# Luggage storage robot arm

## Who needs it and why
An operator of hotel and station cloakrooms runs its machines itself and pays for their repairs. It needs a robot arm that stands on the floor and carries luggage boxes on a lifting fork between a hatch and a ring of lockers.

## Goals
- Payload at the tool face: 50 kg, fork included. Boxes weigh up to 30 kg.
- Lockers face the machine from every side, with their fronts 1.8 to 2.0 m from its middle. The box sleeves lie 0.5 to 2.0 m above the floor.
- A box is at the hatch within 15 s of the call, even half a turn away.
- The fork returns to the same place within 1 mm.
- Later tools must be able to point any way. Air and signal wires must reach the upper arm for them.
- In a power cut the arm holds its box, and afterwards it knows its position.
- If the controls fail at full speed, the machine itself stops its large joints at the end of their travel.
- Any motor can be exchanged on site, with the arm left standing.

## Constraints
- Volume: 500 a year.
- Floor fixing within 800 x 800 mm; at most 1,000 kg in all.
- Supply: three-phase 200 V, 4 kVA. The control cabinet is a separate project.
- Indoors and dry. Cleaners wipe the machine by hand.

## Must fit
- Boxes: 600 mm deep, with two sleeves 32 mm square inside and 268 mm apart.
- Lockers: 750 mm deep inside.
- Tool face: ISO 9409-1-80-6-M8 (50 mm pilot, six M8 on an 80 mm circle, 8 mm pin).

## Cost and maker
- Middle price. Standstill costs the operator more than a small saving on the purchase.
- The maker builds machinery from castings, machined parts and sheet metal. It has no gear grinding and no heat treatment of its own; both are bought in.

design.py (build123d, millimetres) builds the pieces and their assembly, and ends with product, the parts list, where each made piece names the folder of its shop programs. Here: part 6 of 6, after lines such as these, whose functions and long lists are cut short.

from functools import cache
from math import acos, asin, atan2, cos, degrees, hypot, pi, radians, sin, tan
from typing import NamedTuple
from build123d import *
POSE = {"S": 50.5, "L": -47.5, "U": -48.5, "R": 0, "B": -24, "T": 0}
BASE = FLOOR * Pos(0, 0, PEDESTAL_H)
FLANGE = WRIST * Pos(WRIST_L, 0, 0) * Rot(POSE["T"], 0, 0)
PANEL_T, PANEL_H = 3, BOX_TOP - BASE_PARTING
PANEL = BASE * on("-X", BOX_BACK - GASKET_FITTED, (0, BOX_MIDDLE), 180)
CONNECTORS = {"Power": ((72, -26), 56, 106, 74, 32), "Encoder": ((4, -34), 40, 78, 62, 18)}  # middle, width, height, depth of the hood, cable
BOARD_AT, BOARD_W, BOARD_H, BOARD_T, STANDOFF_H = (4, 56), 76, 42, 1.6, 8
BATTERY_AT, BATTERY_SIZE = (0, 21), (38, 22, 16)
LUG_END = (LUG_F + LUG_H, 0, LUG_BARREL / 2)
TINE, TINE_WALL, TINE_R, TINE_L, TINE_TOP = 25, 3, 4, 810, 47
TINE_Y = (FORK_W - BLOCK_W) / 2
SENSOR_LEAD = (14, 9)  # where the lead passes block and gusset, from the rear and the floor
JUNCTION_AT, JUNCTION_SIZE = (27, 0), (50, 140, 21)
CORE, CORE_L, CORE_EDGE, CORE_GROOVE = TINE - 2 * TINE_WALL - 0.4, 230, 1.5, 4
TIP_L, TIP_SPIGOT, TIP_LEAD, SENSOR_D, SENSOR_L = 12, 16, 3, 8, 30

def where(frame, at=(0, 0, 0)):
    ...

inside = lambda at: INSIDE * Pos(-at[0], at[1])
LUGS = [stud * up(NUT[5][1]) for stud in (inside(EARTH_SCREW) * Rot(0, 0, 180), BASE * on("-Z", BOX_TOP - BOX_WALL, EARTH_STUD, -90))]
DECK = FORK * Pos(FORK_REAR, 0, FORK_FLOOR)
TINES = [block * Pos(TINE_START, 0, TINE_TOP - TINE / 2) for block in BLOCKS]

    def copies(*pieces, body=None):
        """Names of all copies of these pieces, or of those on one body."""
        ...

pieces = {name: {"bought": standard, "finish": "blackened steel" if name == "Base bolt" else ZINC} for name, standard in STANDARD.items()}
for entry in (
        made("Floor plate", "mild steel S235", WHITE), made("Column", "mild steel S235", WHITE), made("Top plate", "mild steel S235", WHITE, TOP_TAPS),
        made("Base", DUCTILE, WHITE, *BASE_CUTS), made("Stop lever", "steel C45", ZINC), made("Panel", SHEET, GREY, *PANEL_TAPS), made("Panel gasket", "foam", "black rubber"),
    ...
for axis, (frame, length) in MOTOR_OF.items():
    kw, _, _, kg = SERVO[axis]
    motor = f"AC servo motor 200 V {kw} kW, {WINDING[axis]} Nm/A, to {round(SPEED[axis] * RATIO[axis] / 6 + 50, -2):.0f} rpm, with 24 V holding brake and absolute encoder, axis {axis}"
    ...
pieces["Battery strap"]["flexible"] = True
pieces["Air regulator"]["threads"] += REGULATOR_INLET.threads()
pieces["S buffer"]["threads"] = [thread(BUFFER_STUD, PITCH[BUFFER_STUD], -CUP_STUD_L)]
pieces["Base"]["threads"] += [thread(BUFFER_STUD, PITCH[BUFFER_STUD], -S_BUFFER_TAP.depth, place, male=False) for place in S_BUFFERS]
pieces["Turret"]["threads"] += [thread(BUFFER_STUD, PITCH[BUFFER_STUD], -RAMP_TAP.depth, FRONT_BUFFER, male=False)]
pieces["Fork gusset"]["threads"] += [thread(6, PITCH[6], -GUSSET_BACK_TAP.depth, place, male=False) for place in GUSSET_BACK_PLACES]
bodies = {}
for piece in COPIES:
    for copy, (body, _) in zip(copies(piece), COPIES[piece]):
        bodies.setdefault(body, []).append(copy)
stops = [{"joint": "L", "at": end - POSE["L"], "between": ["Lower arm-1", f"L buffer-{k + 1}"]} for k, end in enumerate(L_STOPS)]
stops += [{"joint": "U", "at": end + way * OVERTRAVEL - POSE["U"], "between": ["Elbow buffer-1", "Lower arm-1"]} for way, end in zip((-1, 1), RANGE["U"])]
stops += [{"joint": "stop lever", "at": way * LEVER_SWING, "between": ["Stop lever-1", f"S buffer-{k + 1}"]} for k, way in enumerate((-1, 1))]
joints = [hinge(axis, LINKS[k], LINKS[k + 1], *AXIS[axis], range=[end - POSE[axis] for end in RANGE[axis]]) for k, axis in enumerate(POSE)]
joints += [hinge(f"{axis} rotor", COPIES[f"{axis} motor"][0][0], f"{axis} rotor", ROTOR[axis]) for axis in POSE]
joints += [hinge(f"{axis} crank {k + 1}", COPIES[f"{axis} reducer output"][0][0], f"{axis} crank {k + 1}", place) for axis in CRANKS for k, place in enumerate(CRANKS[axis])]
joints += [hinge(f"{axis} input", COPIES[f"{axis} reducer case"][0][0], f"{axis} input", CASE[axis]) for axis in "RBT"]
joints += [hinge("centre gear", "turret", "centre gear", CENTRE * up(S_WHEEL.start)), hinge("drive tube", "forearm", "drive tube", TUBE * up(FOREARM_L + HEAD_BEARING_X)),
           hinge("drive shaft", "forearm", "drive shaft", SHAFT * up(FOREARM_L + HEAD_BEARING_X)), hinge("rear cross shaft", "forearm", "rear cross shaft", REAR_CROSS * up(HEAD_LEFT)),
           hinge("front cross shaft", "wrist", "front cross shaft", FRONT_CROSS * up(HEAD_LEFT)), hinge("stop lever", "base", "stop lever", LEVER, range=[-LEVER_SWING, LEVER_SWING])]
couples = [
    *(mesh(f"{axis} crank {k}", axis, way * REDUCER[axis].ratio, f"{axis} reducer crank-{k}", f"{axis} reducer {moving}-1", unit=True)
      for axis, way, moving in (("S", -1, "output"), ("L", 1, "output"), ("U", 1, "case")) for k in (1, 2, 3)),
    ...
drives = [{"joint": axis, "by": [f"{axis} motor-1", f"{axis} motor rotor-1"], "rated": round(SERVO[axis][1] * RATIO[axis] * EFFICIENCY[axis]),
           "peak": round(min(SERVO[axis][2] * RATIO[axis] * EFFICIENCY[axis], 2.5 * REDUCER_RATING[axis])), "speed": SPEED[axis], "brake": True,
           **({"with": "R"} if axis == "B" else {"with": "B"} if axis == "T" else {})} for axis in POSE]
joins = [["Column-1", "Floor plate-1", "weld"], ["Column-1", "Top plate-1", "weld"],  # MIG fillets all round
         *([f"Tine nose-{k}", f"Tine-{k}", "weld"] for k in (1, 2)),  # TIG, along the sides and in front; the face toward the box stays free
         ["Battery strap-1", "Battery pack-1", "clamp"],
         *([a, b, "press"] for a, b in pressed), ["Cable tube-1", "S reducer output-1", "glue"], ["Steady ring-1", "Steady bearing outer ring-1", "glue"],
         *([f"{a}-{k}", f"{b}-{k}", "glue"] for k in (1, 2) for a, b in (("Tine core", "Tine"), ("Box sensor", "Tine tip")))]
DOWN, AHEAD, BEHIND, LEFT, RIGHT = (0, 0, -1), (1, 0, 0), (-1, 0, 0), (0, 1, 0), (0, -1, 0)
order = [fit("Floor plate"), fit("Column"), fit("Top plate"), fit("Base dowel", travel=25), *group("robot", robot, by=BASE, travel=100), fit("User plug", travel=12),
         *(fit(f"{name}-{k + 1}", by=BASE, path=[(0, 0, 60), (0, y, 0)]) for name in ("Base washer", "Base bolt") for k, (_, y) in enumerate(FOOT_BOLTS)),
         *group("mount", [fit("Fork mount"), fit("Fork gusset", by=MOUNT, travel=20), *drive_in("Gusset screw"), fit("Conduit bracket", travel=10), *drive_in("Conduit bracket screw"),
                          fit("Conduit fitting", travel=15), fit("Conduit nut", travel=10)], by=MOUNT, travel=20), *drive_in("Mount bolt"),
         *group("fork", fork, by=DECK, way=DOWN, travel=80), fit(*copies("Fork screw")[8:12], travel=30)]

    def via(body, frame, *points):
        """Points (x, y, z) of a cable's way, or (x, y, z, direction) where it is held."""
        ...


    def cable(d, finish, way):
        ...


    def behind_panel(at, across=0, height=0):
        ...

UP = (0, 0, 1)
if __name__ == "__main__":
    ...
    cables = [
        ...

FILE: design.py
        *(cable(3, "black rubber", via("fork", DECK, *((SENSOR_LEAD[0], side * y, SENSOR_LEAD[1], (0, side, 0)) for y in (JUNCTION_SIZE[1] / 2, TINE_Y - 14)), (10, side * (TINE_Y + 2), 22, UP))
                + via("fork", tine, *((x, side * (CORE - CORE_GROOVE) / 2, 0, AHEAD) for x in (0, CORE_L)), (TINE_L + TIP_L - 2 - SENSOR_L, 0, 0, AHEAD))) for side, tine in zip((-1, 1), TINES)),
        # battery to board, board to the encoder socket
        *(cable(1.6, finish, via("base", inside(BATTERY_AT), (12 + 2 * k, BATTERY_SIZE[1] / 2, 13, LEFT)) + via("base", inside(BOARD_AT), (16 + 2 * k, -20, 22), (22, -10 + 2 * k, 28), (26, 2 * k - 1, STANDOFF_H + BOARD_T, DOWN)))
          for k, finish in enumerate(("red plastic", "black plastic"))),
        cable(4, "black rubber", via("base", inside(BOARD_AT), (-24, 0, STANDOFF_H + BOARD_T, UP), (-24, -22, 42), (-16, -58, 40)) + via("base", PANEL * Pos(*CONNECTORS["Encoder"][0]), (0, 9, PANEL_T - 14, UP))),
        # earth, to the panel and to the base
        cable(4, "green plastic", behind_panel(CONNECTORS["Power"][0], 0, -36) + via("base", inside((35, -66)), (0, 0, 40)) + via("base", LUGS[0], (45, 0, 18), (*LUG_END, BEHIND))),
        cable(4, "green plastic", behind_panel(CONNECTORS["Power"][0], 0, 36) + via("base", BASE, (-335, -45, 135), (-330, -22, 168)) + via("base", LUGS[1], (52, 0, 8), (*LUG_END, BEHIND)))]

    # Turns of S, L, U, R, B and T with the fork level, and seconds. The box's two sleeves hold it sideways, and friction (0.3) along the tines: a loaded move asks 0.2 g at most.
    CYCLE = [((-182, 49.5, -8.5, -26, 60, 14.5), 1.6),  # swing round and line up with a locker
             ((-175.5, 81.5, 34.5, -22, 48.5, 16), 0.6),  # slide in
             ((-175.5, 80, 34.5, -23.5, 47, 17.5), 0.4),  # lift the box
             ((-182, 47.5, -8, -27.5, 57.5, 16.5), 1.4),  # draw it out
             ((-128.5, 74, 17.5, 11.5, 57.5, -6.5), 2.1),  # carry it to the hatch
             ((-128.5, 76, 17.5, 11, 59, -6), 0.4),  # set it down
             ((-123.5, 48.5, -20, 15.5, 69, -6), 0.5),  # slide out
             ((0, 0, 0, 0, 0, 0), 1.1)]

    product = {
        "name": "Six-axis luggage storage robot, 50 kg", "yearly": 500, "pieces": pieces, "bodies": bodies, "joins": joins, "joints": joints, "stops": stops, "couples": couples, "drives": drives,
        "followers": [{"joint": "stop lever", "between": ["Stop lever-1", "Stop dog-1"], "pushed": True}],
        "tools": [{"on": "Tool flange-1", "at": where(FLANGE), "payload_kg": 50}],
        "carries": [{"on": copies("Tine"), "newtons": 360}],
        "cables": cables, "order": order, "stands": False, "mounted": ["Floor plate-1"],
        "show": [{"move": dict(zip(POSE, turns)), "seconds": seconds} for turns, seconds in CYCLE],
        "spec": {"grams": 850000, "volts": 200, "watts": 4000, "mates": [["Tool flange-1", "PCD 80"]]}}
